We've got an integrator fitting out a customer's calibration lab, and they need a motorised three-axis gimbal turntable on the bench: azimuth, pitch and roll, to aim inertial sensors and cameras. I expect about 40 a year of it, built to order. It's a mid-priced instrument: accuracy matters more than the last bit of cost, but nobody will pay for showpieces.

The payload is 4 kg, up to 160 mm in diameter and 120 mm deep, with its centre of mass up to 100 mm in front of its mounting face and 20 mm off the roll axis. Their fixtures take three M4 screws along each side of a 50 mm square, at 12.5 mm pitch, and locate on a 30 mm bore. They want ±170° azimuth, ±90° pitch and endless roll, 25°/s on each, steps of 0.02° or finer, 30 N m about the vertical and 8 N m on the other two. Twelve payload signals of 2 A must get past the endless roll. When the stop button cuts power, it has to stay where it points, and they want to turn it by hand and read a rough angle. After a restart each axis must know which way its zero lies.

Their cabinet is fixed: 24 V, 150 W, three two-phase stepper drives, and a nine-pin D-sub cable with a 5 V feed for each axis's home signal. Moving and loaded, but without cables, it must stay inside a 550 mm cube. One person carries it, so under 25 kg with handles, and either handle must take the whole weight. It bolts to a bench with M6. It lives indoors in a clean, dry lab. The integrator must be able to take out wear play and swap a dead motor on site.

The designer's answer:

**What the brief asks of each axis**

- Payload weight: 4 × 9.81 = 39 N.
- 25°/s is 4.2 rpm at the table. A 1.8° stepper needs at least 1.8 / 0.02 = 90:1 to meet the step size in full steps.
- One handle may carry 25 kg, so 250 N.
- The stop button removes motor torque, so the drive itself must hold.

**Getting three axes round one point**

1. **A yoke with two uprights.** Cradle, roll stage and payload weigh about 8 kg. On a single arm they would hang 173 mm from the pitch bearing and tip it with 8 × 9.81 × 0.173 = 13.6 N m. A second upright removes most of that moment for one more plate and arm, a stub and a ball bearing.

2. **The roll stage sits inside the cradle, its crossbar behind the pitch axis.** The mounting face is then 23 mm ahead of the axis, and the payload's pitch moment is 39 × 0.123 = 4.8 N m of the 8 available. With a 15 mm bar on the axis itself, the face would move 67.5 mm ahead and the moment would rise to 6.5 N m.

3. **The pitch stage goes outside the left upright.** Inside, it would push that upright 60 mm further out to keep the same payload room, lengthening the yoke and hiding the dial. Outside, its motor hangs clear of the payload.

4. **Room for the payload.** Looking down, its far corner reaches √(143² + 80²) = 164 mm from the pitch axis. The axis stands 201 mm above the yoke plate, leaving 37 mm. The hubs are 204 mm apart, leaving 22 mm on each side.

**Drives that hold without power**

5. **Single-start worms, 180:1.** A planetary gearhead would need a brake on every axis. A 90:1 worm would just meet the step size, but at the same 30 % efficiency azimuth would need 30 / (90 × 0.30) = 1.1 N m from a motor I expect to stall at 1.2. At 180:1 a full step is 0.01° and the motor runs at 750 rpm. Lead angles are 3.8° and 2.9°. They hold while friction in the mesh exceeds tan 3.8° × cos 20° = 0.06 and tan 2.9° × cos 20° = 0.05; I expect up to 0.09 from greased steel on bronze.

6. **Two stage sizes.** Azimuth has a module 1 wheel, 180 mm in pitch diameter, under a 200 mm table. Pitch and roll share a module 0.5, 90 mm wheel under a 100 mm table. I estimate 115 MPa at the small teeth's roots at a 22 N m stall; 30 N m would bring 157, beyond the bronze's 150 MPa yield. Three large stages would break the mass limit, at nearly 9 kg each against 2.

| | Azimuth | Pitch, roll |
|---|---|---|
| Motor | NEMA 23, 2 N m holding | NEMA 17, 0.55 N m holding |
| Torque needed at 750 rpm | 30 / (180 × 0.30) = 0.56 N m | 8 / (180 × 0.30) = 0.15 N m |
| Worm thrust, rated | 30 / 0.090 = 333 N | 8 / 0.045 = 178 N |
| Worm thrust, stalled | 65 / 0.090 = 722 N | 22 / 0.045 = 489 N |
| Worm bearing allows | 1500 N | 900 N |

7. **Bearings.** One crossed roller bearing per table takes thrust, radial load and tipping in 10 or 12 mm of height. The pitch axis's far end runs in a 6004 that floats in its upright, so the cradle is never squeezed between two fixed bearings.

8. **Taking out play.** The azimuth worm sits in a carrier moved by push and pull screws. The carrier hangs 0.5 mm clear of the base, so bolting down does not disturb the mesh. The small stages have no room for that; their worms sit in eccentric brass sleeves, turned and then locked.

9. **Finding zero.** Each wheel carries two half-turn magnet strips of opposite poles, read by a Hall latch. Its level tells which side of home the axis is on; its edge is home. A single narrow flag would give an edge but not the direction.

10. **Drive as a module.** Motor, hand knob, sensor board and D-sub share one dowelled bracket. It comes off with the motor and leaves the worm in mesh. One turn of the knob moves the table 2°, and the rims carry 1° and 2° scales with a numeral every 30°. Pitch and roll share one dial and one housing, but the drive hangs below the pitch dial and stands above the roll dial. An index on the drive alone would face the bench on pitch, so the housing has a second one opposite, and the pitch dial is fitted half a turn round. Only the index that is read is to be painted white, which isn't in the model yet.

**Frame and materials**

11. Plates are 6061 aluminium, black anodised: base 25 mm, uprights 20 mm, yoke and cradle 15 mm. Stress in these plates is low: all 250 N on one upright would bend the yoke's 70 mm neck to 250 × 50 × 6 / (70 × 15²) = 5 MPa. The 15 mm comes from tapping screws into plate edges: an M6 leaves 4.5 mm on each side. Spindles and shafts are C45, worms hardened 42CrMo4, wheels phosphor bronze.

**Leads that follow the motion**

12. Motor leads trail outside the frame with 1.5 m of length, which gives azimuth and pitch their slack. The D-sub cables of pitch and roll drop through the azimuth bore and leave by a channel under the base. The channel is open below, so they are laid in before bolting down. A 12-circuit slip ring is screwed to the back of the crossbar, with the payload wires running through the roll bore.

**Making 40 a year**

- Frame parts, housings and brackets: milled from plate or block. Castings would need patterns and still the same machining of seats.
- Tables, spindles, shafts, hubs, knobs, take-up nuts and eccentric sleeves: turned. Spindle seats are ground in one holding, so wheel and table run true to the bearing.
- Clamp rings and home flags: laser cut, then drilled. Sensor boards: etched and populated.
- Worm wheels: gashed, then hobbed with radial feed for a throated tooth. Worms: threaded, induction hardened, journals ground.
- Bought: motors, couplings, bearings, slip ring, plugs, magnets, screws.

**Order of assembly**

1. Clamp each main bearing in its housing. On small stages, then slide in the eccentric sleeve, while the wheel is still out.
2. Fit wheel and flag to the spindle, lower it in and clamp it. The azimuth wheel can go on eight ways and the small ones six, but not all let the dial's zero meet its index. A seam between the magnet strips must lie next to a table screw's hole on azimuth, and midway between two on the small stages.
3. Fit the worm: the large one in its carrier from the side, the small ones screwed in through the wheel's throat. Preload, set the mesh, lock.
4. Add table, coupling and drive module. The table can go on four ways; at home its zero must meet the white index.
5. Bolt handles and azimuth stage to the base, then the yoke plate and left upright.
6. Mount the pitch stage and shaft, slide on the cradle, then add the right upright and cap.
7. Mount the roll stage, screw the slip ring to the back of the crossbar, lay the leads and sweep each axis slowly.

**Check against the brief**

- Payload size and fixture pattern: met, by the room worked out above and by three M4 holes along each side of a 50 mm square, round a 30 mm bore. A flat payload wider than the table passes the roll motor by only 1.85 mm.
- Payload moments: met; 4.9 N m in pitch with the 20 mm offset added, and 39 × 0.02 = 0.8 N m in roll, against 8.
- Travel: met by the layout. There are no hard stops, so a controller fault can wind up the leads. Azimuth and pitch each need a fixed, cushioned stop just past their travel, azimuth's short of 180°. A run into it at 25°/s, or a mesh better than 30 %, can load it beyond the stalled 65 and 22 N m; that load, and what the small teeth bear of it, is still to be worked out. The model below has neither stop, and can't be released before both are in it.
- Speed and torque: not shown. At 30 % efficiency the axes need 0.56 and 0.15 N m; what the motors give at 750 rpm on 24 V must be read from their makers' curves before release, and is to be tested.
- Step: met, 0.01°. There is no encoder, so a lost step goes unseen until the next homing.
- Accuracy: the brief gives no figure. One must be asked of the buyer, and wheel error and frame flex worked out against it.
- Holding without power: expected from the lead angles but not shown, as 0.09 is the most friction and the least decides; to be tested, also under vibration. An axis that creeps needs a brake.
- Hand turning: met; the payload takes 4.9 / (180 × 0.30) = 0.09 N m at the pitch knob, 8 N at its 24 mm rim.
- Direction to zero: met on pitch and roll, missed on azimuth. Without its stop, azimuth can be turned by hand past 180°, five knob turns beyond its travel, and then homes the wrong way.
- Rough angle: met. Bare ticks would have to be counted from a known position, so all three rims are engraved with numerals, and their zero meets the index at home. They run from 0 to 330, so −30° reads 330.
- Twelve signals: met, by 12 circuits of 2 A. The slip ring ships screwed to the crossbar with three M3 screws; loose on the yoke, it would lie in the way of a large payload.
- 24 V, 150 W: shafts take 44 + 2 × 12 = 68 W; motor and driver losses are to be tested.
- Cabinet connections: each axis has a nine-pin D-sub with 5 V, 0 V and home on pins 1 to 3. The buyer has yet to say whether the cables match and the drives give 2.8 and 1.7 A a phase.
- 550 mm cube: met; 440 mm wide, 464 deep and 480 high, swept and loaded.
- Under 25 kg: met by estimate, 19.9 kg from the masses of like stages or about 21.4 kg from the parts' volumes; to be weighed.
- One-handle lift: met by calculation; to be load-tested. A bar level with the base plate would leave 7 mm for fingers, which could be caught as it is set down. The bar therefore stands 42 mm above the bench and 38 mm below the turning yoke. It is 20 mm square with rounded edges, and 250 N at its middle gives 250 × 124 / (4 × 950) = 8 MPa. Held level, the load hangs 30 mm out from the base and pulls each M5 screw with 250 × 30 / (2 × 8) = 470 N. Left to hang from one handle, the turntable tips until the pull passes up to 54 mm from the posts' lower edge, and each screw takes 250 × 54 / (2 × 9) = 750 N, under a tenth of what an M5 of class 8.8 bears. The posts are 5 mm thick beside the screw counterbores.
- Bench bolts: met with three M6; the fourth needs the azimuth drive off.
- Site adjustment and motor swap: met; the worms can move in 0.25 and 0.12 mm before their threads bottom, and a new mesh uses 0.04. Small stages need the drive off to set the mesh.
- Clean, dry lab: met with bearing seals, grease and a 0.5 mm gap under each table; not for dust or splashes.
- Mid price: not costed; parts and work must be priced for 40 a year before release.

design.py (build123d, millimetres) builds the pieces and their assembly, and ends with product, the parts list, where each made piece names the folder of its shop programs. Its other words: bodies: what moves as one, the first standing still; joins: how the copies of a body hold; joints: a tree, each at 0 in the pose drawn; couples: gears, screws, belts and cables; cables: drawn only; order: each copy with the way it comes from, and how far; show: about six seconds of the product at work; yearly: how many are made in a year; spec: the ratings, loads, sizes and flows of such a product; drives: what moves each axis; tools: tool points with their payload; tolerances: datums, sizes and fits that matter, by piece. Part 1 of 3:

FILE: design.py
"""Three-axis gimbal turntable: a 200 mm worm-driven stage for azimuth, and two 100 mm stages for pitch and roll."""
import math
from collections import namedtuple
from functools import cache

from build123d import *


# ---------------------------------------------------------------- general sizes
EDGE = 0.8  # chamfer on outer edges
LEAD_IN = 0.5  # chamfer on seats and spigots
CORNER_R = 3.2  # inside corners, for a 6 mm cutter
PILOT_PLAY = 0.02  # off the diameter of every spigot
PRESS = 0.006  # k5: on the diameter of a journal that a ball bearing is pressed on
NIP = 0.2  # a clamp ring meets its bearing this much before its seat; 0.04 is left with the narrowest bearing in the deepest seat
PITCH_POSE, ROLL_POSE = 4, -7
Thread = namedtuple("Thread", "pitch core clear counterbore head key")  # ISO 261, ISO 273, DIN 974, ISO 4762
METRIC = {2: Thread(0.4, 1.6, 2.4, 4.3, 3.8, 1.5), 2.5: Thread(0.45, 2.05, 2.9, 5, 4.5, 2), 3: Thread(0.5, 2.5, 3.4, 6.5, 5.5, 2.5),
          4: Thread(0.7, 3.3, 4.5, 8, 7, 3), 5: Thread(0.8, 4.2, 5.5, 10, 8.5, 4), 6: Thread(1, 5, 6.6, 11, 10, 5)}
SUNK_HEAD = 2.24  # ISO 10642: head diameter over thread diameter
DOWEL_D, DOWEL_L, DOWEL_HOLE, DOWEL_SLOT = 4, 12, 6.2, 1.5  # ISO 2338, m6 in H7; the second dowel of a pair enters a slot

# ---------------------------------------------------------------- all three stages
TEETH, PRESSURE_ANGLE = 180, 20  # single-start worms, 180:1
BACKLASH = 0.03  # as cut; 0.04 of the worm carrier's infeed takes it up
THROAT, RIM = 0.3, 0.2  # in modules: how far the flanks and roots, and the tips, are hollowed round the worm
TABLE_GAP, TABLE_STEP = 0.5, 1
SPIGOT_H, RECESS_H = 2.5, 3
NUT_PITCH = 1
CONTACT_ANGLE = 25  # of the worms' bearings
TICK_DEPTH, TICK_SHORT, TICK_LONG, INDEX_L = 0.25, 3.5, 6, 3  # every fifth tick is long
NUMERAL_STEP, NUMERAL_Z, DIGIT_W, DIGIT_PITCH, STROKE_W = 30, 8.3, 1.5, 2.4, 0.4  # the digits are twice as high as wide
STROKES = {"a": (0, 1, 0), "b": (0.5, 0.5, 90), "c": (0.5, -0.5, 90), "d": (0, -1, 0), "e": (-0.5, -0.5, 90), "f": (-0.5, 0.5, 90), "g": (0, 0, 0)}  # middle, in digit widths, and turn
DIGITS = ("abcdef", "bc", "abdeg", "abcdg", "bcfg", "acdfg", "acdefg", "abc", "abcdefg", "abcdfg")
FLAG_T, FLAG_PLAY, FLAG_SCREWS = 4, 0.4, (0, 110, 230)  # the uneven screws let the ring go on one way only
STRIP_T, STRIP_GAP = 1.5, 0.5  # two magnet strips round the flag, one north out and one south out; they meet at the first screw
BOARD_L, BOARD_W, BOARD_T, BOARD_R, BOARD_SCREWS, BOARD_HOLE = 32, 14, 1.6, 2, 25, 2.7
BOARD_PLUG_Y, BOARD_PLUG_H = -3, 6.3  # JST SH
HALL_Y = 4.6  # the Hall latch, on the board's back
LAMP_X, LAMP_Y = -6, 3.75  # the home lamp, on its front
ROOM, ROOM_FLOOR, WIRE_HOLE = (19, 12), 6, 11  # the room for the board's parts in the motor bracket
BOARD_WINDOW = (34, 15)  # in the housing's wall, shut by the motor bracket
BLOCK_L, BLOCK_W, BLOCK_H, BLOCK_R, BLOCK_SCREW_X, BLOCK_SCREWS = 40, 15, 16, 1.5, 15.5, 7
DSUB_X, DSUB_POSTS, DSUB_FLANGE = -4.5, 25, (30.8, 12.5, 1)  # DE-9, IEC 60807-3
DSUB_WINDOW = (19.6, 11.4)
KNOB_DISC, KNURL_PITCH, KNURL_DEPTH = 7, 1.2, 0.2


class Large:
    """The 200 mm stage. Z is the table's axis, from the housing's underside; the worm lies along Y, with the motor at -Y."""
    name = "Azimuth"
    half, height, corner = 100, 55, 32
    side, front_corner, rear_corner = 85, 25, 13  # the face that takes the worm carrier, and its two cut corners
    bolts, bolt_sink = 150, 38
    dowels = 160
    table_d, face_d, top, bore, ticks = 200, 190, 75, 90, 360
    grid = 25  # of the table's M6 holes
    hub_d, spigot_d, relief_d, relief_hub, relief_h = 122, 96, 186, 126, 7
    table_screw, table_screw_l, table_pcd, table_start, table_sink = 6, 20, 106, 0, 24
    cavity_d, under_d, window = 186, 127, 82
    bearing, bearing_z = (110, 135, 12), 5.5  # crossed roller bearing RB11012
    outer_ring, outer_pcd, outer_screw, outer_screw_l = (127, 162, 4), 146, 4, 12
    inner_ring, inner_pcd, inner_screw, inner_screw_l, inner_sunk = (90, 117, 4), 101, 3, 10, True
    screws = 8  # in each ring
    shoulder_d, flange_d, flange_t = 118, 140, 6
    wheel_pcd, wheel_screw, wheel_screw_l, wheel_sink = 131, 4, 12, 0
    module, face, web_d, web_h, flag_r = 1, 10, 156, 3, 84
    flag_d, board_pad, wall_cut = 176, 4.5, 12  # the field at the Hall latch is 25 mT, and turns over at 14 mT a degree
    worm_d, worm_l, worm_z, collar_d = 15, 30, 27.5, 11
    worm_bearing, far_fit = (8, 19, 6), PRESS  # 719/8 AC, face to face: each bears 1500 N of thrust, and a stall gives 720
    far, near, worm_end = 28, -40, -91  # the worm's two shoulders and its driven end, which stops short of the coupling's flexing element
    mouth, nut_d, nut_thread, nut_pins, nut_pin_d, neck_d, neck_l = -60, 20, 10, 15.5, 2, 12, 17
    carrier_x, carrier_end, carrier_corner, carrier_gap = 110, 76, 14, 0.5
    wheel_slots, wheel_slot_w, wheel_slot_z = ((72, 87.2), (56, 93)), 26, 33  # length and floor of each step
    pull_y, push_y, adjust_z, guide_y, guide_z = 54, 45, (7, 48), 25, 9
    coupling_d, coupling_l, coupling_y = 30, 30, -78.5
    motor_y, motor_w, motor_l, motor_holes, pilot_d, shaft_d, shaft_l = -123, 57, 98, 47.14, 38.1, 6.35, 24  # NEMA 23
    motor_flange = 5
    bracket_x, bracket_z, plate_t, plate_size, plate_r = (-30, 54), (0, 55), 12, (57, 55), 2
    bracket_screw, bracket_screw_l, bracket_sink, bracket_screws = 6, 20, 11, [(-19, 8), (43, 8), (-19, 47), (43, 47)]
    block_x, block_z, sight_y, sight_d, pipe_l = 9, 31, -112, 4, 20
    bracket_dowels = [(32, 8), (-8, 8)]
    knob_d, knob_hub, knob_l, knob_bore, knob_gap = 32, 18, 19, 13, 4
    rated, peak = 30, 65  # N m at the table


class Small:
    """The 100 mm stage of pitch and roll, in the same frame."""
    name = "Stage"
    half, height, corner = 49, 35, 7
    side, notch_x, notch_r = 60, 36, 5.5  # the worm's side, and the notch that holds the coupling
    bolts, bolt_sink = 84, 25
    dowels = 84
    side_holes, side_holes_z = 64, (10, 24.5)
    table_d, face_d, top, bore, ticks = 100, 92, 48, 30, 180
    grid, small_holes = 12.5, 35  # of the table's M4 holes, and the square of its M3 holes
    hub_d, spigot_d = 72, 38
    table_screw, table_screw_l, table_pcd, table_start, table_sink = 4, 14, 63, 45, 4.4  # DIN 974: the heads lie under the mounting face
    cavity_d, under_d = 93, 58
    bearing, bearing_z = (40, 65, 10), 6  # crossed roller bearing RB4010
    outer_ring, outer_pcd, outer_screw, outer_screw_l = (58, 85, 3), 73, 3, 8
    inner_ring, inner_pcd, inner_screw, inner_screw_l, inner_sunk = (30.4, 47, 3), 35.2, 2.5, 8, False
    screws = 6  # in each ring
    shoulder_d, flange_d, flange_t = 48, 72, 5.5
    wheel_pcd, wheel_screw, wheel_screw_l, wheel_sink = 60, 3, 8, 3.2
    module, face, web_d, web_h, flag_r = 0.5, 7, 72, 1, 40
    flag_d, board_pad, wall_cut = 87, 0, 7  # the field at the Hall latch is 65 mT, and turns over at 37 mT a degree
    worm_d, worm_l, worm_z, collar_d = 10, 16, 25, 7.4
    worm_bearing, far_fit = (5, 13, 4), -0.004  # 719/5 AC, face to face: each bears 900 N of thrust, and a stall gives 490
    far, near, worm_end = 21, -21, -47
    mouth, nut_d, nut_thread, nut_pins, nut_pin_d, neck_d, neck_l = -33, 14, 5, 9.2, 1.5, 0, 0
    sleeve_d, sleeve_end, eccentric, spanner_slot = 17, 34, 0.3, (3, 1.5)  # with the drive off, 8 degrees of turn close the mesh, and at 25 the thread bottoms
    lock_y, lock_groove = 30, (15, 4.15)  # the lock screw bears in a groove of the sleeve's solid end; its key passes beside the crossbar
    coupling_d, coupling_l, coupling_y = 25, 24, -36
    motor_y, motor_w, motor_l, motor_holes, pilot_d, shaft_d, shaft_l = -67, 42.3, 56, 31, 22, 5, 18  # NEMA 17
    motor_cap = 8.5
    bracket_x, bracket_z, plate_t, plate_size, plate_r = (-28, 28), (6, 34), 4.5, (42, 42), 4
    bracket_screw, bracket_screw_l, bracket_sink, bracket_screws = 4, 16, 10, [(-21, 12), (21, 12)]
    block_x, block_z, sight_y, sight_d, pipe_l = 0, 25, -53.5, 2.5, 5.5
    bracket_dowels = [(13, 11), (-13, 11)]
    knob_d, knob_hub, knob_l, knob_bore, knob_gap = 24, 13, 14, 14, 1
    rated, peak = 8, 22  # N m at the table


for s in (Large, Small):
    s.wheel_d = TEETH * s.module
    s.centres = (s.wheel_d + s.worm_d) / 2
    s.rim_d = s.wheel_d + 2 * (1 + RIM) * s.module
    s.throat_r = s.worm_d / 2 - s.module
    s.lead = math.pi * s.module
    s.lead_angle = math.degrees(math.atan(s.module / s.worm_d))  # under 5 degrees: the worm holds without power
    s.bearing_top = s.bearing_z + s.bearing[2]
    s.floor = s.bearing_top - NIP
    s.wheel_top = s.worm_z + s.face / 2
    s.flange_top = s.wheel_top + s.flange_t
    s.rim_z = s.height + TABLE_GAP
    s.nut_y = s.near - s.worm_bearing[2]
    s.nut_l = s.nut_y - s.mouth
    s.seat_depth = s.far + s.worm_bearing[2] - s.mouth
    s.ring_relief = s.worm_bearing[1] - 2  # shoulders bear on the outer rings only
    s.bracket_t = -s.motor_y - s.half
    s.nut_nose = s.worm_bearing[1] - 0.4
    s.board_y = s.board_pad - s.half
    s.flag = (s.flange_d + FLAG_PLAY, s.flag_d, FLAG_T)
    s.flag_angle = math.degrees(math.atan2(s.board_y + BOARD_T, s.block_x))  # the strips' seam faces the Hall latch at home
    s.journal, s.far_journal = s.worm_bearing[0] + PRESS, s.worm_bearing[0] + s.far_fit
    s.dowel_points = [(x, -s.half, z) for x, z in s.bracket_dowels]
    s.bracket_slot = (s.dowel_points[1], "+X", "+Y")
    s.dowel_slot = ((0, -s.dowels / 2, 0), "+Y", "+Z")
    s.flat = s.shaft_d / 2 - 0.5

# ---------------------------------------------------------------- base, yoke and cradle
BASE_L, BASE_W, BASE_T, BASE_R, BASE_BORE, BENCH_HOLES, BENCH_SINK = 248, 200, 25, 14, 90, (220, 172), (13, 9)
BASE_POCKET, BASE_POCKET_H, BASE_POCKET_R, BASE_HUB, BASE_RIB, BASE_PAD = (212, 180), 18, 10, 110, 10, 62
CABLE_WAY_X, CABLE_WAY_W, CABLE_WAY_H = 24, 16, 12  # under the base, from its bore to the back
HANDLE_L, HANDLE_W, HANDLE_H, HANDLE_T, HANDLE_BAR, HANDLE_POST, HANDLE_FOOT, HANDLE_GRIP = 164, 42, 57, 18, 20, 20, 14, 10
HANDLE_HEAD, HANDLE_ROUND, HANDLE_BAR_AT = 24, 8, (30, 45)  # keys reach the worm carrier's screws over and under the bar
AXIS_Z = 316  # where the three axes meet
YOKE_Z = BASE_T + Large.top
SPAN, YOKE_W, YOKE_T, YOKE_D, YOKE_R, YOKE_BORE = 260, 144, 15, 194, 12, 88
YOKE_DOWELS, END_SCREWS, END_DOWELS = 130, 26, 56
YOKE_SLOT = ((-YOKE_DOWELS / 2, 0, 0), "+X", "+Z")
UPRIGHT_W, UPRIGHT_T, UPRIGHT_HEAD, UPRIGHT_R, UPRIGHT_SINK = 70, 20, 49, 8, 10
UPRIGHT_FOOT = YOKE_Z - AXIS_Z
UPRIGHT_SLOT = ((-END_DOWELS / 2, UPRIGHT_FOOT + YOKE_T / 2, 0), "+X", "+Z")
CABLE_HOLE_D, CABLE_HOLE_Z = 20, 42
SEAT_SCREWS = (54, 46)  # the M5 pattern that takes an adapter plate or the idler cap
BRACKET_L, BRACKET_H, BRACKET_T, BRACKET_W, BRACKET_R = 45, 40, 15, 18, 2
BRACKET_DOWN = (22.5, 37.5)
BRACKET_ACROSS = (7, 30)
BRACKET_Y = (UPRIGHT_W - BRACKET_W) / 2
ADAPTER_W, ADAPTER_T, ADAPTER_R, ADAPTER_BORE = 96, 12, 6, 32
CAP_T, CAP_CORNER = 10, 7
IDLER_BEARING = (20, 42, 12)  # 6004, free to float in the upright
SEAT_D = IDLER_BEARING[1]
CRADLE_W, CRADLE_H, CRADLE_T, CROSSBAR_Y, ARM_SCREWS, ARM_SINK = 250, 56, 15, 37, 36, 2
CROSSBAR_L = CRADLE_W - 2 * CRADLE_T
ARM_DOWELS = 22
ARM_SLOT = ((CROSSBAR_Y + CRADLE_T / 2, -ARM_DOWELS / 2, 0), "+Y", "+Z")
HUB_D, HUB_T, HUB_BORE, HUB_PCD, HUB_EDGE = 51, 8, 28, 40, 2
TRUNNION_T = 4
ARM_BORE, TRUNNION_PILOT, BOSS_D, BOSS_H = 33, 12, 34, 21
STUB_SHOULDER, STUB_SEAT, STUB_END, STUB_BORE = 26, 7, 22, 12
STUB_JOURNAL = IDLER_BEARING[0] + PRESS
CIRCLIP_GROOVE, CIRCLIP_T = (19, 1.3), 1.2  # DIN 471 for a 20 mm shaft
SHAFT_FLANGE_D, SHAFT_FLANGE_T = 62, 8
SHAFT_PILOT, SHAFT_BODY_D = 10, 29  # it is centred in the dial alone, and passes clear through spindle and clamp ring
SHAFT_BODY = Small.top + ADAPTER_T + UPRIGHT_T + (SPAN - CRADLE_W) / 2 - BOSS_H
SHAFT_END_D, SHAFT_END_L, SHAFT_HOLLOW = 20, 32.5, (20, 55)
KEY_W, KEY_L, KEY_SEAT, KEY_TOP = 6, 25, 3.5, 12.8  # DIN 6885 A for a 20 mm shaft
WASHER = (6.4, 25, 5)
RING_D, RING_L, RING_FLANGE, RING_FLANGE_T, RING_PCD, RING_STUB, RING_STUB_L = 22, 34, 44, 2.5, 35, 8, 11
RING_BOSS, RING_BOSS_H = 18, 4.5
RING_TIP = RING_BOSS_H + RING_STUB_L
RING_PLUG, RING_TAIL = (5, 14, 7), 20  # JST PHD; the rotor's plug is tucked into the roll bore
RING_SEAT = RING_BOSS + 0.2  # centres the slip ring in the crossbar
PLUG_D, PLUG_L = 15, 36  # GX12

# ---------------------------------------------------------------- hole patterns
WAYS = {"+X": (1, 0, 0), "-X": (-1, 0, 0), "+Y": (0, 1, 0), "-Y": (0, -1, 0), "+Z": (0, 0, 1), "-Z": (0, 0, -1)}
Holes = namedtuple("Holes", "way points d depth through tap thread head sink cone reamed", defaults=(False, 0, 0, 0, 0, False, False))


def tapped(way, points, m, thread, through=False):
    """Blind holes are drilled three pitches deeper than their thread."""
    return Holes(way, points, METRIC[m].core, thread + (0 if through else 3 * METRIC[m].pitch), through, m, thread)


def cleared(way, points, m, depth, sink=0):
    return Holes(way, points, METRIC[m].clear, depth, True, head=METRIC[m].counterbore if sink else 0, sink=sink)


def countersunk(way, points, m, depth):
    return Holes(way, points, METRIC[m].clear, depth, True, head=SUNK_HEAD * m, cone=True)


def dowelled(way, points):
    return Holes(way, points, DOWEL_D, DOWEL_HOLE, reamed=True)


def polar(r, angle):
    return r * math.cos(math.radians(angle)), r * math.sin(math.radians(angle))


def circle_of(count, pcd, z, start=0):
    return [(*polar(pcd / 2, start + 360 * k / count), z) for k in range(count)]


def corners(length, width, z):
    return [(i * length / 2, j * width / 2, z) for i, j in ((1, 1), (-1, 1), (-1, -1), (1, -1))]


def all_round(points, z):
    """The points, repeated every quarter turn."""
    return [(x * c - y * n, x * n + y * c, z) for c, n in ((1, 0), (0, 1), (-1, 0), (0, -1)) for x, y in points]


def adjusters(x, y):
    return [(x, j * y, z) for z in Large.adjust_z for j in (-1, 1)]


for s in (Large, Small):
    s.housing_holes = {
        "clamp ring": tapped("+Z", circle_of(s.screws, s.outer_pcd, s.floor), s.outer_screw, s.outer_screw_l - s.outer_ring[2] + 2),
        "motor bracket": tapped("-Y", [(x, -s.half, z) for x, z in s.bracket_screws], s.bracket_screw, s.bracket_screw + 6),
        "bracket dowels": dowelled("-Y", s.dowel_points[:1])}
    s.spindle_holes = {
        "wheel": cleared("+Z", circle_of(s.screws, s.wheel_pcd, s.flange_top), s.wheel_screw, s.flange_t, s.wheel_sink),
        "table": tapped("+Z", circle_of(4, s.table_pcd, s.flange_top, s.table_start), s.table_screw, *((10, False) if s is Large else (s.flange_t, True))),
        "clamp ring": tapped("-Z", circle_of(s.screws, s.inner_pcd, s.bearing_z + NIP), s.inner_screw, 7)}
    s.wheel_holes = {
        "spindle": tapped("+Z", circle_of(s.screws, s.wheel_pcd, s.face / 2), s.wheel_screw, s.face - s.web_h, True),
        "flag": tapped("+Z", [(*polar(s.flag_r, s.flag_angle + turn), s.face / 2) for turn in FLAG_SCREWS], 2, s.face, True)}
    s.outer_ring_holes = {"housing": countersunk("+Z", circle_of(s.screws, s.outer_pcd, s.outer_ring[2]), s.outer_screw, s.outer_ring[2])}
    s.inner_ring_holes = {"spindle": (countersunk if s.inner_sunk else cleared)("+Z", circle_of(s.screws, s.inner_pcd, s.inner_ring[2]), s.inner_screw, s.inner_ring[2])}
    s.table_holes = {"spindle": cleared("+Z", circle_of(4, s.table_pcd, s.top, s.table_start), s.table_screw, s.top - s.flange_top, s.table_sink)}
    s.flag_holes = {"wheel": cleared("+Z", [(*polar(s.flag_r, turn), FLAG_T) for turn in FLAG_SCREWS], 2, FLAG_T)}
    s.nut_holes = {"pin spanner": Holes("-Z", circle_of(2, s.nut_pins, 0), s.nut_pin_d, 2.5)}
    s.motor_points = [(s.centres + x, s.motor_y + s.plate_t, s.worm_z + z) for x, z, _ in corners(s.motor_holes, s.motor_holes, 0)]
    s.bracket_holes = {
        "housing": cleared("-Y", [(x, s.motor_y, z) for x, z in s.bracket_screws], s.bracket_screw, s.bracket_t, s.bracket_sink),
        "motor": tapped("+Y", s.motor_points, 4, s.plate_t, True) if s is Large else countersunk("+Y", s.motor_points, 3, s.plate_t),
        "connector block": tapped("-Y", [(s.block_x + BLOCK_SCREW_X, s.motor_y, s.block_z + j * BLOCK_SCREWS / 2) for j in (-1, 1)], 2.5, 6),
        "sensor board": tapped("+Y", [(s.block_x + i * BOARD_SCREWS / 2, s.board_y, s.block_z) for i in (-1, 1)], 2.5, 5.5),
        "housing dowels": dowelled("+Y", s.dowel_points),
        "sensor leads": Holes("-Y", [(s.block_x + DSUB_X / 2, s.motor_y, s.block_z)], WIRE_HOLE, ROOM_FLOOR, True),
        "home lamp": Holes("+Z", [(s.block_x, s.sight_y, s.bracket_z[1])], s.sight_d, s.bracket_z[1] - s.block_z - ROOM[1] / 2, True)}
    s.knob_holes = {"set screw": tapped("+X", [(s.knob_hub / 2, 0, (KNOB_DISC - s.knob_l) / 2)], 3, s.knob_hub / 2 - s.flat, True)}

YOKE_RING = [(2 * Large.grid, -Large.grid), (2 * Large.grid, Large.grid)]
Large.housing_holes |= {
    "base plate": cleared("+Z", corners(Large.bolts, Large.bolts, Large.height), 6, Large.height, Large.bolt_sink),
    "carrier": tapped("+X", adjusters(Large.side, Large.pull_y), 4, 12),
    "carrier guides": dowelled("+X", [(Large.side, j * Large.guide_y, Large.guide_z) for j in (-1, 1)]),
    "base dowels": dowelled("-Z", circle_of(1, Large.dowels, 0, 90))}
Large.table_holes |= {
    "yoke plate": tapped("+Z", all_round(YOKE_RING, Large.top), 6, 13.5),
    "mounting grid": tapped("+Z", all_round([(i * Large.grid, j * Large.grid) for i, j in ((3, -1), (3, 0), (3, 1), (2, 1.5), (1.5, 1.5), (2, 2), (1.5, 2))], Large.top), 6, 6),
    "yoke dowels": dowelled("+Z", circle_of(2, YOKE_DOWELS, Large.top))}
CARRIER_HOLES = {
    "pull screws": cleared("+X", adjusters(Large.carrier_x, Large.pull_y), 4, Large.carrier_x - Large.side - Large.carrier_gap, 7),
    "push screws": tapped("+X", adjusters(Large.carrier_x, Large.push_y), 4, Large.carrier_x - Large.side - Large.carrier_gap, True)._replace(head=5, sink=14),
    "guides": dowelled("-X", [(Large.side + Large.carrier_gap, Large.guide_y, Large.guide_z)])}
CARRIER_SLOT = ((Large.side + Large.carrier_gap, -Large.guide_y, Large.guide_z), "+Y", "+X")
Small.housing_holes |= {
    "adapter plate": cleared("+Z", corners(Small.bolts, Small.bolts, Small.height)[:3], 5, Small.height, Small.bolt_sink),
    "side mounting": tapped("+Y", [(i * Small.side_holes / 2, Small.half, z) for z in Small.side_holes_z for i in (-1, 1)], 4, 7),
    "sleeve lock": tapped("-Z", [(Small.centres, Small.lock_y, 0)], 4, Small.worm_z - Small.sleeve_d / 2, True)._replace(head=5, sink=6),
    "adapter dowels": dowelled("-Z", circle_of(1, Small.dowels, 0, 90))}
Small.table_holes |= {
    "payload M4": tapped("+Z", all_round([(2 * Small.grid, j * Small.grid) for j in (-1, 0, 1)], Small.top), 4, 9.5),
    "payload M3": tapped("+Z", corners(Small.small_holes, Small.small_holes, Small.top), 3, 6)}
HANDLE_SCREWS = HANDLE_L - HANDLE_POST
BASE_HOLES = {
    "bench": cleared("+Z", corners(*BENCH_HOLES, BASE_T), 6, BASE_T, BENCH_SINK[1])._replace(head=BENCH_SINK[0]),  # three bolts do; the fourth goes in with the azimuth drive off
    "housing": tapped("+Z", corners(Large.bolts, Large.bolts, BASE_T), 6, 15),
    "housing dowels": dowelled("+Z", circle_of(2, Large.dowels, BASE_T, 90)),
    **{f"{side} handle": tapped(way, [(i * BASE_L / 2, j * HANDLE_SCREWS / 2, BASE_T - HANDLE_T / 2) for j in (-1, 1)], 5, 12) for side, way, i in (("right", "+X", 1), ("left", "-X", -1))}}
HANDLE_HOLES = {"base plate": cleared("+X", [(HANDLE_W, j * HANDLE_SCREWS / 2, HANDLE_T / 2) for j in (-1, 1)], 5, HANDLE_W, HANDLE_W - HANDLE_GRIP)}
YOKE_HOLES = {
    "table": cleared("+Z", all_round(YOKE_RING, YOKE_T), 6, YOKE_T, 6.2),
    "brackets": tapped("+Z", [p for x in BRACKET_DOWN for p in corners(SPAN - 2 * x, 2 * BRACKET_Y, YOKE_T)], 6, YOKE_T, True),
    "table dowels": dowelled("-Z", circle_of(1, YOKE_DOWELS, 0))}
CROSSBAR_HOLES = {
    "adapter plate": tapped("+Z", corners(*SEAT_SCREWS, CRADLE_T), 5, CRADLE_T, True),
    "slip ring flange": tapped("-Z", circle_of(3, RING_PCD, 0, 90), 3, 6)}
for side, way, i in (("right", "+X", 1), ("left", "-X", -1)):
    YOKE_HOLES[f"{side} upright"] = tapped(way, [(i * SPAN / 2, j * END_SCREWS / 2, YOKE_T / 2) for j in (-1, 1)], 6, 12)
    YOKE_HOLES[f"{side} dowels"] = dowelled(way, [(i * SPAN / 2, j * END_DOWELS / 2, YOKE_T / 2) for j in (-1, 1)])
    CROSSBAR_HOLES[f"{side} arm"] = tapped(way, [(i * CROSSBAR_L / 2, j * ARM_SCREWS / 2, CRADLE_T / 2) for j in (-1, 1)], 5, 14)
    CROSSBAR_HOLES[f"{side} dowels"] = dowelled(way, [(i * CROSSBAR_L / 2, j * ARM_DOWELS / 2, CRADLE_T / 2) for j in (-1, 1)])
UPRIGHT_HOLES = {
    "adapter or cap": tapped("+Z", corners(*SEAT_SCREWS, UPRIGHT_T), 5, UPRIGHT_T, True),
    "foot": cleared("+Z", [(i * END_SCREWS / 2, UPRIGHT_FOOT + YOKE_T / 2, UPRIGHT_T) for i in (-1, 1)]
                    + [(i * BRACKET_Y, UPRIGHT_FOOT + YOKE_T + y, UPRIGHT_T) for y in BRACKET_ACROSS for i in (-1, 1)], 6, UPRIGHT_T, UPRIGHT_SINK),
    "foot dowels": dowelled("-Z", [(END_DOWELS / 2, UPRIGHT_FOOT + YOKE_T / 2, 0)])}  # the second enters UPRIGHT_SLOT
BRACKET_HOLES = {
    "yoke plate": cleared("+Y", [(x, BRACKET_T, BRACKET_W / 2) for x in BRACKET_DOWN], 6, BRACKET_T, 6.2),
    "upright, lower": tapped("-X", [(0, BRACKET_ACROSS[0], BRACKET_W / 2)], 6, 12),
    "upright, upper": tapped("-X", [(0, BRACKET_ACROSS[1], BRACKET_W / 2)], 6, BRACKET_T, True)}
ADAPTER_HOLES = {
    "seat": cleared("+Z", corners(*SEAT_SCREWS, ADAPTER_T), 5, ADAPTER_T, 5.5),
    "housing": tapped("+Z", corners(Small.bolts, Small.bolts, ADAPTER_T), 5, ADAPTER_T, True),
    "housing dowels": dowelled("+Z", circle_of(2, Small.dowels, ADAPTER_T, 90))}
CAP_HOLES = {"upright": cleared("+Z", corners(*SEAT_SCREWS, CAP_T), 5, CAP_T, 5.5)}
ARM_HOLES = {
    "hub": cleared("+Z", circle_of(4, HUB_PCD, CRADLE_T, 45), 4, CRADLE_T),
    "crossbar": cleared("+Z", [(CROSSBAR_Y + CRADLE_T / 2, j * ARM_SCREWS / 2, CRADLE_T) for j in (-1, 1)], 5, CRADLE_T, ARM_SINK),
    "crossbar dowels": dowelled("-Z", [(CROSSBAR_Y + CRADLE_T / 2, ARM_DOWELS / 2, 0)])}  # the second enters ARM_SLOT
HUB_HOLES = {"arm": cleared("+Z", circle_of(4, HUB_PCD, HUB_T, 45), 4, HUB_T, 5)}
TRUNNION_HOLES = {"arm": tapped("-Z", circle_of(4, HUB_PCD, 0, 45), 4, TRUNNION_T, True)}
SHAFT_HOLES = {"dial": cleared("+Z", circle_of(4, 4 * Small.grid, SHAFT_FLANGE_T), 4, SHAFT_FLANGE_T, 4.2)}
SHAFT_CENTRE_HOLES = {"hollow": Holes("+Z", [(0, 0, SHAFT_FLANGE_T)], *SHAFT_HOLLOW), "end screw": tapped("-Z", [(0, 0, -SHAFT_BODY - SHAFT_END_L)], 6, 13)}
BLOCK_HOLES = {
    "bracket": cleared("+Z", [(BLOCK_SCREW_X, j * BLOCK_SCREWS / 2, BLOCK_H) for j in (-1, 1)], 2.5, BLOCK_H, 5),
    "jack posts": tapped("+Z", [(DSUB_X + i * DSUB_POSTS / 2, 0, BLOCK_H) for i in (-1, 1)], 3, 6)}


# ---------------------------------------------------------------- turned outlines: (diameter, z, chamfer)
def spindle_outline(s):
    foot, tip = s.bearing_z + NIP, s.flange_top + SPIGOT_H
    return [(s.bore, foot, 0.3), (s.bearing[0], foot, 0.3), (s.bearing[0], s.bearing_top), (s.shoulder_d - PILOT_PLAY, s.bearing_top, LEAD_IN),
            (s.shoulder_d - PILOT_PLAY, s.wheel_top), (s.flange_d, s.wheel_top, 0.3), (s.flange_d, s.flange_top, 0.3),
            (s.spigot_d - PILOT_PLAY, s.flange_top), (s.spigot_d - PILOT_PLAY, tip, LEAD_IN), (s.bore, tip, LEAD_IN)]


def wheel_outline(s):
    z = s.face / 2
    return [(s.shoulder_d, s.web_h - z, 0.3), (s.web_d, s.web_h - z), (s.web_d, -z, 0.3), (s.rim_d, -z), (s.rim_d, z), (s.shoulder_d, z, LEAD_IN)]


def table_outline(s):
    recess, step = s.flange_top + RECESS_H, s.top - TABLE_STEP
    return [(s.bore, recess, 0.3), (s.spigot_d, recess), (s.spigot_d, s.flange_top, LEAD_IN), (s.hub_d, s.flange_top, 0.3), (s.hub_d, s.rim_z),
            (s.table_d, s.rim_z, 0.3), (s.table_d, step, EDGE), (s.face_d, step), (s.face_d, s.top, LEAD_IN), (s.bore, s.top, LEAD_IN)]


def worm_outline(s):
    tip_d, journal, end, z = s.worm_d + 2 * s.module, s.journal, s.far + s.worm_bearing[2], s.worm_l / 2
    return [(0, s.worm_end), (journal, s.worm_end, 0.3), (journal, s.near), (s.collar_d, s.near), (s.collar_d, -z, LEAD_IN), (tip_d, -z, s.module),
            (tip_d, z, s.module), (s.collar_d, z, LEAD_IN), (s.collar_d, s.far), (s.far_journal, s.far), (s.far_journal, end, 0.3), (0, end)]


def nut_outline(s):
    bore = s.worm_bearing[0] + 0.5
    neck = [(bore, -s.neck_l), (s.neck_d, -s.neck_l, LEAD_IN), (s.neck_d, 0)] if s.neck_l else [(bore, 0)]
    return [*neck, (s.nut_d, 0, 0.7), (s.nut_d, s.nut_thread, 0.5), (s.nut_nose, s.nut_thread), (s.nut_nose, s.nut_l, 0.2),
            (s.ring_relief, s.nut_l), (s.ring_relief, s.nut_l - 0.5), (bore, s.nut_l - 0.5)]


def knob_outline(s):
    disc = KNOB_DISC - s.knob_l
    drilled, end = s.shaft_d - 0.2, -s.knob_bore - 1
    floor = [(s.shaft_d, end), (drilled, end), (drilled, end - 1), (0, end - 1), (0, -s.knob_l)] if s.knob_bore < s.knob_l else [(s.shaft_d, -s.knob_l)]
    return [*floor, (s.knob_d, -s.knob_l, LEAD_IN), (s.knob_d, disc, LEAD_IN), (s.knob_hub, disc), (s.knob_hub, 0, LEAD_IN), (s.shaft_d, 0, 0.3)]


SLEEVE_OUTLINE = [(0, Small.mouth), (Small.sleeve_d - PILOT_PLAY, Small.mouth), (Small.sleeve_d - PILOT_PLAY, Small.sleeve_end, LEAD_IN), (0, Small.sleeve_end)]
HUB_OUTLINE = [(HUB_BORE, -SPIGOT_H, 0.3), (ARM_BORE - PILOT_PLAY, -SPIGOT_H, LEAD_IN), (ARM_BORE - PILOT_PLAY, 0), (HUB_D, 0, 0.3), (HUB_D, HUB_T, HUB_EDGE), (HUB_BORE, HUB_T, LEAD_IN)]
TRUNNION = [(ARM_BORE - PILOT_PLAY, -TRUNNION_PILOT, LEAD_IN), (ARM_BORE - PILOT_PLAY, 0), (HUB_D, 0, 0.3), (HUB_D, TRUNNION_T, 0.3)]
DRIVE_FLANGE_OUTLINE = [(SHAFT_END_D, -TRUNNION_PILOT, 0.3), *TRUNNION, (BOSS_D, TRUNNION_T), (BOSS_D, BOSS_H, LEAD_IN), (SHAFT_END_D, BOSS_H, LEAD_IN)]
STUB_OUTLINE = [(STUB_BORE, -TRUNNION_PILOT, LEAD_IN), *TRUNNION, (STUB_SHOULDER, TRUNNION_T), (STUB_SHOULDER, STUB_SEAT, 0.3), (STUB_JOURNAL, STUB_SEAT),
                (STUB_JOURNAL, STUB_END, LEAD_IN), (STUB_BORE, STUB_END, LEAD_IN)]
SHAFT_OUTLINE = [(0, -SHAFT_BODY - SHAFT_END_L), (SHAFT_END_D - PILOT_PLAY, -SHAFT_BODY - SHAFT_END_L, LEAD_IN), (SHAFT_END_D - PILOT_PLAY, -SHAFT_BODY),
                 (SHAFT_BODY_D, -SHAFT_BODY, LEAD_IN), (SHAFT_BODY_D, -SHAFT_PILOT - 2 * LEAD_IN), (Small.bore - PILOT_PLAY, -SHAFT_PILOT),
                 (Small.bore - PILOT_PLAY, 0), (SHAFT_FLANGE_D, 0, 0.3), (SHAFT_FLANGE_D, SHAFT_FLANGE_T, EDGE), (0, SHAFT_FLANGE_T)]
GROOVE_Z = STUB_SEAT + IDLER_BEARING[2]
KEY_Z = -SHAFT_BODY - SHAFT_END_L / 2

# ---------------------------------------------------------------- features
UP = (Align.CENTER, Align.CENTER, Align.MIN)
DOWN = (Align.CENTER, Align.CENTER, Align.MAX)


def half_section(outline):
    """The (radius, z) corners of a turned outline, with its chamfers cut."""
    points, section = [Vector(p[0] / 2, p[1]) for p in outline], []
    for k, here in enumerate(points):
        beside = (points[k - 1], points[(k + 1) % len(points)])
        section += [here + (other - here).normalized() * outline[k][2] for other in beside] if len(outline[k]) == 3 else [here]
    return [(p.X, p.Y) for p in section]


def turned(outline):
    with BuildSketch(Plane.XZ) as section:
        Polygon(*half_section(outline), align=None)
    return section.sketch


def drill(patterns):
    """Cuts hole patterns into the part being built."""
    for h in patterns.values():
        with Locations(*[Plane(p, z_dir=WAYS[h.way]) for p in h.points]):
            if h.cone:
                CounterSinkHole(h.d / 2, h.head / 2, h.depth, 90)
            elif h.head:
                CounterBoreHole(h.d / 2, h.head / 2, h.sink, h.depth)
            else:
                Hole(h.d / 2, h.depth)
            if h.tap:
                Hole(h.tap / 2, h.thread)
            if h.reamed:
                Hole(h.d / 2 - 0.1, h.depth + 1)


def bore(d, top, bottom, lead_ins=(True, False)):
    """Cuts a bore about Z, with a lead-in at its top, its bottom or both."""
    upper = [(d, top - LEAD_IN), (d + 2 * LEAD_IN, top)] if lead_ins[0] else [(d, top)]
    lower = [(d + 2 * LEAD_IN, bottom), (d, bottom + LEAD_IN)] if lead_ins[1] else [(d, bottom)]
    revolve(turned([(0, bottom), *lower, *upper, (0, top)]), Axis.Z, mode=Mode.SUBTRACT)


def dowel_slot(at, along, into):
    """Cuts a short slot that points at the other dowel."""
    with BuildSketch(Plane(at, x_dir=WAYS[along], z_dir=WAYS[into])) as slot:
        SlotCenterToCenter(DOWEL_SLOT, DOWEL_D)
    extrude(slot.sketch, DOWEL_HOLE, mode=Mode.SUBTRACT)


def rims(part, axis=Axis.Z):
    """The edges of a plate's two faces."""
    levels = part.edges().group_by(axis)
    return levels[0] + levels[-1]


def worm_seat(s, mouth):
    """Cuts the bore of the worm's two bearings, with the thread of the take-up nut."""
    with Locations(mouth):
        CounterBoreHole(s.worm_bearing[1] / 2, s.nut_d / 2, s.nut_thread + 2 * NUT_PITCH, s.seat_depth)
        Hole(s.ring_relief / 2, s.seat_depth + 2)


def spigot():
    """The ring under an adapter plate or cap that centres it in its seat."""
    return turned([(0, -SPIGOT_H), (SEAT_D - PILOT_PLAY, -SPIGOT_H, LEAD_IN), (SEAT_D - PILOT_PLAY, 0), (0, 0)])


# ---------------------------------------------------------------- outlines of milled pieces
def rounded_plan(length, width, radius, at=(0, 0)):
    with BuildSketch() as plan:
        with Locations(at):
            RectangleRounded(length, width, radius)
    return plan.sketch


def cut_square(width, corner):
    with BuildSketch() as plan:
        Rectangle(width, width)
        chamfer(plan.vertices(), corner)
    return plan.sketch


def base_pockets():
    with BuildSketch() as plan:
        Rectangle(BASE_POCKET[0], 2 * BASE_PAD)
        Rectangle(2 * BASE_PAD, BASE_POCKET[1])
        Circle(BASE_HUB / 2, mode=Mode.SUBTRACT)
        Rectangle(BASE_L, BASE_RIB, mode=Mode.SUBTRACT)
        Rectangle(BASE_RIB, BASE_W, mode=Mode.SUBTRACT)
        fillet(plan.vertices(), BASE_POCKET_R)
    return plan.sketch


def handle_post_plan():
    """A handle's post, seen along its bar."""
    with BuildSketch() as plan:
        Polygon((0, 0), (HANDLE_FOOT, 0), (HANDLE_W, HANDLE_H - HANDLE_HEAD), (HANDLE_W, HANDLE_H), (HANDLE_W - HANDLE_HEAD, HANDLE_H), (0, HANDLE_T), align=None)
        fillet(plan.vertices().group_by(Axis.Y)[-1], HANDLE_ROUND)
    return plan.sketch


def strokes(number):
    """Where the strokes of an engraved number lie, about its middle."""
    digits = str(number)
    return [Location(((k - (len(digits) - 1) / 2) * DIGIT_PITCH + x * DIGIT_W, y * DIGIT_W, 0), (0, 0, turn))
            for k, digit in enumerate(digits) for x, y, turn in [STROKES[stroke] for stroke in DIGITS[int(digit)]]]


def azimuth_housing_plan():
    a, c, x = Large.half, Large.corner, Large.side
    with BuildSketch() as plan:
        Polygon((-a, c - a), (c - a, -a), (x - Large.front_corner, -a), (x, Large.front_corner - a),
                (x, a - Large.rear_corner), (x - Large.rear_corner, a), (c - a, a), (-a, a - c), align=None)
    return plan.sketch


def azimuth_cavity_plan():
    """The wheel's room, open toward the worm carrier."""
    with BuildSketch() as plan:
        Circle(Large.cavity_d / 2)
        with Locations((Large.side, 0)):
            RectangleRounded(40, Large.window, 10)
    return plan.sketch


def carrier_plan():
    s, inner = Large, Large.side + Large.carrier_gap
    with BuildSketch() as plan:
        Polygon((inner, s.mouth), (s.carrier_x, s.mouth), (s.carrier_x, s.carrier_end - s.carrier_corner),
                (s.carrier_x - s.carrier_corner, s.carrier_end), (inner, s.carrier_end), align=None)
    return plan.sketch


def stage_housing_plan():
    s, a = Small, Small.half
    with BuildSketch() as plan:
        Polygon((-a, -a), (s.notch_x, -a), (s.notch_x, s.mouth), (s.side, s.mouth), (s.side, a), (-a, a), align=None)
        fillet([v for v in plan.vertices() if v.X < 0 or v.Y > 0], s.corner)
        fillet(plan.vertices().sort_by_distance((s.notch_x, s.mouth, 0))[0], s.notch_r)
    return plan.sketch


def bracket_body_plan(s):
    (x0, x1), (z0, z1) = s.bracket_x, s.bracket_z
    with BuildSketch() as plan:
        with Locations((x0, z0)):
            Rectangle(x1 - x0, z1 - z0, align=Align.MIN)
        fillet(plan.vertices().group_by(Axis.X)[0], s.plate_r)
    return plan.sketch


def bracket_plan(s):
    """The motor bracket as the motor sees it: its body, and the plate that carries the motor."""
    with BuildSketch() as plan:
        add(bracket_body_plan(s))
        with Locations((0, s.bracket_z[0])):
            Rectangle(s.centres, s.bracket_z[1] - s.bracket_z[0], align=Align.MIN)
        with Locations((s.centres, s.worm_z)):
            RectangleRounded(*s.plate_size, s.plate_r)
        if s is Small:
            root = s.centres - s.plate_size[0] / 2
            fillet([plan.vertices().sort_by_distance((root, z, 0))[0] for z in s.bracket_z], CORNER_R)
    return plan.sketch


def board_room_plan(s):
    return rounded_plan(*ROOM, CORNER_R, (s.block_x, s.block_z))


def board_pad_plan(s):
    return rounded_plan(BOARD_L, BOARD_W, BOARD_R, (s.block_x, s.block_z))


def board_window_plan(s):
    return rounded_plan(*BOARD_WINDOW, CORNER_R, (s.block_x, s.block_z))


def yoke_plan():
    with BuildSketch() as plan:
        Circle(YOKE_D / 2)
        Rectangle(SPAN, YOKE_W, mode=Mode.INTERSECT)
        Rectangle(SPAN, UPRIGHT_W)
        fillet([v for v in plan.vertices() if abs(v.X) < YOKE_D / 2], YOKE_R)
    return plan.sketch


def upright_plan():
    with BuildSketch() as plan:
        with Locations((0, UPRIGHT_FOOT)):
            Rectangle(UPRIGHT_W, UPRIGHT_HEAD - UPRIGHT_FOOT, align=(Align.CENTER, Align.MIN))
        fillet(plan.vertices().group_by(Axis.Y)[-1], UPRIGHT_R)
    return plan.sketch


def corner_bracket_plan():
    with BuildSketch() as plan:
        Rectangle(BRACKET_L, BRACKET_T, align=Align.MIN)
        Rectangle(BRACKET_T, BRACKET_H, align=Align.MIN)
        fillet(plan.vertices().sort_by_distance((BRACKET_T, BRACKET_T, 0))[0], CORNER_R)
        fillet(plan.vertices().sort_by_distance((BRACKET_T, BRACKET_H, 0))[0], BRACKET_R)
    return plan.sketch


def arm_plan():
    with BuildSketch() as plan:
        Circle(CRADLE_H / 2)
        Rectangle(CROSSBAR_Y + CRADLE_T, CRADLE_H, align=(Align.MIN, Align.CENTER))
    return plan.sketch


def tooth_gap(s):
    """The gash that follows the tooth on +X; it leaves stock on flanks and root for the throat."""
    r, pressure = s.wheel_d / 2, math.radians(PRESSURE_ANGLE)

    def flank(radius, side):
        here = math.acos(r * math.cos(pressure) / radius)
        half = (s.lead / 2 + BACKLASH - 2 * THROAT * s.module) / (2 * r) + (math.tan(here) - here) - (math.tan(pressure) - pressure)
        return polar(radius, 180 / TEETH + side * math.degrees(half))

    root, over = r + (THROAT - 1.25) * s.module, r + (THROAT + 1.2) * s.module
    with BuildSketch() as gap:
        with BuildLine():
            for side in (-1, 1):
                ThreePointArc(flank(root, side), flank(r, side), flank(over, side))
            for radius in (root, over):
                Line(flank(radius, -1), flank(radius, 1))
        make_face()
    return gap.sketch


def helical_gap(s):
    twist = math.degrees(s.face * math.tan(math.radians(s.lead_angle)) / s.wheel_d)
    with BuildPart() as gap:
        loft([Location((0, 0, k * s.face / 2), (0, 0, k * twist)) * tooth_gap(s) for k in (-1.1, 1.1)], ruled=True)
    return gap.part


def gap_section(s, z):
    """The gap that the worm's thread generates at the height z, after the tooth on +X."""
    r, worm_r, slope, rise = s.wheel_d / 2, s.worm_d / 2, math.tan(math.radians(PRESSURE_ANGLE)), s.module / 2

    def flank(reach, side):
        """Where the thread's flank, reach from the worm's axis toward the wheel, touches the tooth."""
        radius = math.hypot(reach, z)
        along = side * (s.lead / 4 + BACKLASH / 2 - (radius - worm_r) * slope) + rise * math.atan2(z, reach)
        touch = (reach - worm_r) / (side * slope * reach / radius + rise * z / radius ** 2)
        return Vector(s.centres - reach, touch).rotate(Axis.Z, 180 / TEETH + math.degrees((along - touch) / r))

    root = math.sqrt((worm_r + 1.25 * s.module) ** 2 - z ** 2)
    reaches = [root - k * s.module for k in (0, 1.25, 2.45)]
    with BuildSketch(Plane.XY.offset(z)) as gap:
        with BuildLine():
            for side in (-1, 1):
                ThreePointArc(*[flank(reach, side) for reach in reaches])
            for reach in reaches[::2]:
                Line(flank(reach, -1), flank(reach, 1))
        make_face()
    return gap.sketch


def throated_gap(s):
    with BuildPart() as gap:
        loft([gap_section(s, 0.14 * k * s.worm_d) for k in range(-2, 3)])
        add(helical_gap(s))
    return gap.part


def thread_turn(s):
    """One turn of the worm's groove, which starts on -X."""
    r, slope = s.worm_d / 2, math.tan(math.radians(PRESSURE_ANGLE))
    with BuildPart() as turn:
        with BuildLine(Plane.XY.rotated((0, 0, 180))) as path:
            Helix(s.lead, s.lead, r)
        with BuildSketch(Plane.XZ):
            Polygon(*[(-r - h * s.module, side * (s.lead / 4 + h * s.module * slope)) for h, side in ((-1.25, -1), (-1.25, 1), (1.2, 1), (1.2, -1))], align=None)
        sweep(path=path.line, is_frenet=True)
    return turn.part


# ---------------------------------------------------------------- pieces of the stages
def make_azimuth_housing():
    s = Large
    with BuildPart() as housing:
        extrude(azimuth_housing_plan(), s.height)
        chamfer(rims(housing), EDGE)
        extrude(Pos(Z=s.floor) * azimuth_cavity_plan(), s.height, mode=Mode.SUBTRACT)
        bore(s.bearing[1], s.floor, s.bearing_z)
        bore(s.under_d, s.bearing_z, 0, (False, True))
        extrude(Plane.XZ.offset(s.half) * board_window_plan(s), -s.wall_cut, mode=Mode.SUBTRACT)
        dowel_slot(*s.dowel_slot)
        dowel_slot(*s.bracket_slot)
        drill(s.housing_holes)
    return housing.part


def make_stage_housing():
    s = Small
    with BuildPart() as housing:
        extrude(stage_housing_plan(), s.height)
        chamfer(rims(housing), EDGE)
        bore(s.cavity_d, s.height, s.floor, (False, False))
        bore(s.bearing[1], s.floor, s.bearing_z)
        bore(s.under_d, s.bearing_z, 0, (False, True))
        with Locations(Plane((s.centres, s.mouth, s.worm_z - s.eccentric), z_dir=WAYS["-Y"])):
            CounterSinkHole(s.sleeve_d / 2, s.sleeve_d / 2 + 0.3, s.sleeve_end - s.mouth, 90)
        with BuildSketch(Plane.XY.offset(s.height)):
            with Locations((0, s.half)):
                RegularPolygon(TICK_DEPTH, 4)
        extrude(amount=-INDEX_L - EDGE, mode=Mode.SUBTRACT)  # the index opposite the motor bracket's, by which pitch is read
        extrude(Plane.XZ.offset(s.half) * board_window_plan(s), -s.wall_cut, mode=Mode.SUBTRACT)
        dowel_slot(*s.dowel_slot)
        dowel_slot(*s.bracket_slot)
        drill(s.housing_holes)
    return housing.part


def make_worm_carrier():
    s = Large
    with BuildPart() as carrier:
        extrude(Pos(Z=s.carrier_gap) * carrier_plan(), s.height - s.carrier_gap)  # it hangs clear of the base plate
        chamfer(rims(carrier), EDGE)
        for length, floor in s.wheel_slots:
            extrude(Plane.YZ.offset(floor) * rounded_plan(length, s.wheel_slot_w, CORNER_R, (0, s.wheel_slot_z)), s.side - floor, mode=Mode.SUBTRACT)
        worm_seat(s, Plane((s.centres, s.mouth, s.worm_z), z_dir=WAYS["-Y"]))
        dowel_slot(*CARRIER_SLOT)
        drill(CARRIER_HOLES)
    return carrier.part


def make_eccentric_sleeve():
    s = Small
    with BuildPart() as sleeve:
        revolve(turned(SLEEVE_OUTLINE), Axis.Z)
        worm_seat(s, Plane((0, -s.eccentric, s.mouth), z_dir=WAYS["-Z"]))
        with Locations((0, 0, s.near)):  # half of the sleeve is cut away: its lips clear wheel and flag through 35 degrees each way
            Box(s.sleeve_d, 2 * s.sleeve_d, s.far - s.near, align=(Align.MAX, Align.CENTER, Align.MIN), mode=Mode.SUBTRACT)
        with BuildSketch(Plane.XY.offset(s.lock_y)):
            Circle(s.sleeve_d)
            Circle(s.lock_groove[0] / 2, mode=Mode.SUBTRACT)
        extrude(amount=s.lock_groove[1] / 2, both=True, mode=Mode.SUBTRACT)
        with Locations((0, 0, s.mouth)):
            Box(2 * s.sleeve_d, *s.spanner_slot, align=UP, mode=Mode.SUBTRACT)
    return sleeve.part


def make_spindle(s):
    with BuildPart() as spindle:
        revolve(turned(spindle_outline(s)), Axis.Z)
        drill(s.spindle_holes)
    return spindle.part


def make_worm_wheel(s):
    with BuildPart() as wheel:
        revolve(turned(wheel_outline(s)), Axis.Z)
        Torus(s.centres, s.throat_r, mode=Mode.SUBTRACT)  # the throat
        drill(s.wheel_holes)
        with PolarLocations(0, TEETH):
            add(throated_gap(s), mode=Mode.SUBTRACT)  # the teeth wrap round the worm and touch it along lines
    return wheel.part


def make_worm(s):
    turns = math.ceil(s.worm_l / 2 / s.lead) + 1
    with BuildPart() as worm:
        revolve(turned(worm_outline(s)), Axis.Z)
        for k in range(-turns, turns):
            with Locations((0, 0, k * s.lead)):
                add(thread_turn(s), mode=Mode.SUBTRACT)  # hardened to 52 HRC; the flanks are lapped in place of thread grinding
    return worm.part


def make_take_up_nut(s):
    with BuildPart() as nut:
        revolve(turned(nut_outline(s)), Axis.Z)
        drill(s.nut_holes)
    return nut.part


def make_clamp_ring(size, holes):
    inside, outside, thickness = size
    with BuildPart() as ring:
        with BuildSketch():
            Circle(outside / 2)
            Circle(inside / 2, mode=Mode.SUBTRACT)
        extrude(amount=thickness)
        drill(holes)
    return ring.part


def make_table(s):
    with BuildPart() as table:
        revolve(turned(table_outline(s)), Axis.Z)
        if s is Large:
            with BuildSketch(Plane.XY.offset(s.rim_z)):
                Circle(s.relief_d / 2)
                Circle(s.relief_hub / 2, mode=Mode.SUBTRACT)
            extrude(amount=s.relief_h, mode=Mode.SUBTRACT)
        drill(s.table_holes)
        for number in range(0, 360, NUMERAL_STEP):
            x, y = polar(1, -90 - number)  # zero meets the motor bracket's index at home
            r, up = s.table_d / 2 + 1, 1 if s is Large else -1  # the small dials are read from the table's side
            with BuildSketch(Plane((r * x, r * y, s.rim_z + NUMERAL_Z), x_dir=(-up * y, up * x, 0), z_dir=(x, y, 0))):
                with Locations(*strokes(number)):
                    Rectangle(DIGIT_W + STROKE_W, STROKE_W)
            extrude(amount=-1 - TICK_DEPTH, mode=Mode.SUBTRACT)
        for length, count in ((TICK_LONG, s.ticks // 5), (TICK_SHORT, s.ticks)):
            with BuildSketch(Plane.XY.offset(s.rim_z)):
                with Locations(*[p for k, p in enumerate(PolarLocations(s.table_d / 2, count).local_locations) if k % 5 or length == TICK_LONG]):
                    RegularPolygon(TICK_DEPTH, 4)
            extrude(amount=length, mode=Mode.SUBTRACT)
    return table.part


def make_motor_bracket(s):
    face = Plane.XZ.offset(-s.motor_y)
    with BuildPart() as bracket:
        extrude(face * bracket_plan(s), -s.plate_t)
        extrude(face * bracket_body_plan(s), -s.bracket_t)
        chamfer(bracket.edges().group_by(Axis.Y)[0], LEAD_IN)
        if s.board_pad:
            extrude(Plane.XZ.offset(s.half) * board_pad_plan(s), -s.board_pad)  # brings the board through the housing's wall
        extrude(face.offset(-ROOM_FLOOR) * board_room_plan(s), -s.bracket_t, mode=Mode.SUBTRACT)
        with BuildSketch(Plane.XZ.offset(s.half)):
            with Locations((0, s.bracket_z[1])):
                RegularPolygon(TICK_DEPTH, 4)
        extrude(amount=INDEX_L, mode=Mode.SUBTRACT)  # the index that the table's scale is read by
        with Locations(Plane((s.centres, s.motor_y, s.worm_z), z_dir=WAYS["-Y"])):
            CounterSinkHole(s.pilot_d / 2, s.pilot_d / 2 + LEAD_IN, s.plate_t, 90)  # NEMA pilot
        drill(s.bracket_holes)
    return bracket.part


def make_knob(s):
    with BuildPart() as knob:
        revolve(turned(knob_outline(s)), Axis.Z)
        with BuildSketch(Plane.XY.offset(-s.knob_l)):
            with PolarLocations(s.knob_d / 2, round(math.pi * s.knob_d / KNURL_PITCH)):
                RegularPolygon(KNURL_DEPTH, 4)
        extrude(amount=KNOB_DISC, mode=Mode.SUBTRACT)  # straight knurl, DIN 82 RAA
        drill(s.knob_holes)
    return knob.part


def make_connector_block():
    with BuildPart() as block:
        extrude(rounded_plan(BLOCK_L, BLOCK_W, BLOCK_R), BLOCK_H)
        chamfer(block.edges().group_by(Axis.Z)[-1], LEAD_IN)
        extrude(rounded_plan(*DSUB_WINDOW, CORNER_R, (DSUB_X, 0)), BLOCK_H, mode=Mode.SUBTRACT)
        drill(BLOCK_HOLES)
    return block.part


def make_home_flag(s):
    return make_clamp_ring(s.flag, s.flag_holes)


def make_sensor_board():
    with BuildPart() as board:
        extrude(rounded_plan(BOARD_L, BOARD_W, BOARD_R), BOARD_T)
        with GridLocations(BOARD_SCREWS, 0, 2, 1):
            Hole(BOARD_HOLE / 2)
    return board.part

# ---------------------------------------------------------------- pieces of base, yoke and cradle
def make_base_plate():
    with BuildPart() as plate:
        extrude(rounded_plan(BASE_L, BASE_W, BASE_R), BASE_T)
        chamfer(rims(plate), EDGE)
        extrude(base_pockets(), BASE_POCKET_H, mode=Mode.SUBTRACT)
        bore(BASE_BORE, BASE_T, 0, (True, True))
        with Locations((CABLE_WAY_X, 0, 0)):
            Box(CABLE_WAY_W, BASE_W, CABLE_WAY_H, align=(Align.CENTER, Align.MIN, Align.MIN), mode=Mode.SUBTRACT)
        drill(BASE_HOLES)
    return plate.part


def make_handle():
    end, inner = HANDLE_L / 2, HANDLE_L / 2 - HANDLE_POST
    with BuildPart() as handle:
        for y in (end, -inner):
            extrude(Plane.XZ.offset(y) * handle_post_plan(), -HANDLE_POST)
        extrude(Plane.XZ.offset(inner + 5) * rounded_plan(HANDLE_BAR, HANDLE_BAR, HANDLE_ROUND, HANDLE_BAR_AT), -2 * (inner + 5))
        chamfer(rims(handle, Axis.Y), EDGE)
        drill(HANDLE_HOLES)
    return handle.part


def make_yoke_plate():
    with BuildPart() as plate:
        extrude(yoke_plan(), YOKE_T)
        chamfer(rims(plate), LEAD_IN)
        bore(YOKE_BORE, YOKE_T, 0, (True, True))
        dowel_slot(*YOKE_SLOT)
        drill(YOKE_HOLES)
    return plate.part


def make_upright():
    with BuildPart() as upright:
        extrude(upright_plan(), UPRIGHT_T)
        with Locations((0, UPRIGHT_FOOT + CABLE_HOLE_Z)):
            Hole(CABLE_HOLE_D / 2)
        chamfer(rims(upright), EDGE)
        bore(SEAT_D, UPRIGHT_T, 0, (True, True))
        dowel_slot(*UPRIGHT_SLOT)
        drill(UPRIGHT_HOLES)
    return upright.part


def make_corner_bracket():
    with BuildPart() as bracket:
        extrude(corner_bracket_plan(), BRACKET_W)
        chamfer(rims(bracket), LEAD_IN)
        drill(BRACKET_HOLES)
    return bracket.part


def make_adapter_plate():
    with BuildPart() as plate:
        extrude(rounded_plan(ADAPTER_W, ADAPTER_W, ADAPTER_R), ADAPTER_T)
        chamfer(rims(plate), LEAD_IN)
        revolve(spigot(), Axis.Z)
        bore(ADAPTER_BORE, ADAPTER_T, -SPIGOT_H, (True, True))
        drill(ADAPTER_HOLES)
    return plate.part


def make_idler_cap():
    with BuildPart() as cap:
        extrude(cut_square(UPRIGHT_W, CAP_CORNER), CAP_T)
        chamfer(rims(cap), LEAD_IN)
        revolve(spigot(), Axis.Z)
        bore(ADAPTER_BORE, 0, -SPIGOT_H, (False, True))
        drill(CAP_HOLES)
    return cap.part


def make_cradle_arm():
    with BuildPart() as arm:
        extrude(arm_plan(), CRADLE_T)
        chamfer(rims(arm), LEAD_IN)
        bore(ARM_BORE, CRADLE_T, 0, (True, True))
        dowel_slot(*ARM_SLOT)
        drill(ARM_HOLES)
    return arm.part


def make_crossbar():
    with BuildPart() as bar:
        Box(CROSSBAR_L, CRADLE_H, CRADLE_T, align=UP)
        chamfer(rims(bar), LEAD_IN)
        bore(SEAT_D, CRADLE_T, CRADLE_T - RECESS_H)
        bore(RING_SEAT, CRADLE_T - RECESS_H, 0, (True, True))
        drill(CROSSBAR_HOLES)
    return bar.part


def make_hub():
    with BuildPart() as hub:
        revolve(turned(HUB_OUTLINE), Axis.Z)
        drill(HUB_HOLES)
    return hub.part


def make_drive_flange():
    with BuildPart() as flange:
        revolve(turned(DRIVE_FLANGE_OUTLINE), Axis.Z)
        with BuildSketch(Plane.XY.offset(-TRUNNION_PILOT)):
            Rectangle(KEY_TOP, KEY_W, align=(Align.MIN, Align.CENTER))
        extrude(amount=TRUNNION_PILOT + BOSS_H, mode=Mode.SUBTRACT)
        drill(TRUNNION_HOLES)
    return flange.part


def make_idler_stub():
    with BuildPart() as stub:
        revolve(turned(STUB_OUTLINE), Axis.Z)
        with BuildSketch(Plane.XY.offset(GROOVE_Z)):
            Circle(STUB_SHOULDER / 2)
            Circle(CIRCLIP_GROOVE[0] / 2, mode=Mode.SUBTRACT)
        extrude(amount=CIRCLIP_GROOVE[1], mode=Mode.SUBTRACT)
        drill(TRUNNION_HOLES)
    return stub.part


def make_pitch_shaft():
    with BuildPart() as shaft:
        revolve(turned(SHAFT_OUTLINE), Axis.Z)
        with BuildSketch(Plane.YZ.offset(SHAFT_END_D / 2 - KEY_SEAT)):
            with Locations((0, KEY_Z)):
                SlotOverall(KEY_L, KEY_W, rotation=90)
        extrude(amount=KEY_W, mode=Mode.SUBTRACT)
        drill(SHAFT_HOLES | SHAFT_CENTRE_HOLES)
    return shaft.part


# ---------------------------------------------------------------- bought parts
def hex_socket(key, z):
    with BuildSketch(Plane.XY.offset(z)) as socket:
        RegularPolygon(key / 2, 6, major_radius=False)
    return socket.sketch


@cache
def make_cap_screw(m, length):
    with BuildPart() as screw:  # ISO 4762
        revolve(turned([(0, -length), (m, -length, 0.1 * m), (m, 0), (METRIC[m].head, 0), (METRIC[m].head, m, 0.08 * m), (0, m)]), Axis.Z)
        extrude(hex_socket(METRIC[m].key, m), -0.55 * m, mode=Mode.SUBTRACT)
    return screw.part


@cache
def make_sunk_screw(m, length):
    with BuildPart() as screw:  # ISO 10642
        revolve(turned([(0, -length), (m, -length, 0.1 * m), (m, (1 - SUNK_HEAD) * m / 2), (SUNK_HEAD * m, 0), (0, 0)]), Axis.Z)
        extrude(hex_socket((m + 1) / 2, 0), -0.44 * m, mode=Mode.SUBTRACT)
    return screw.part
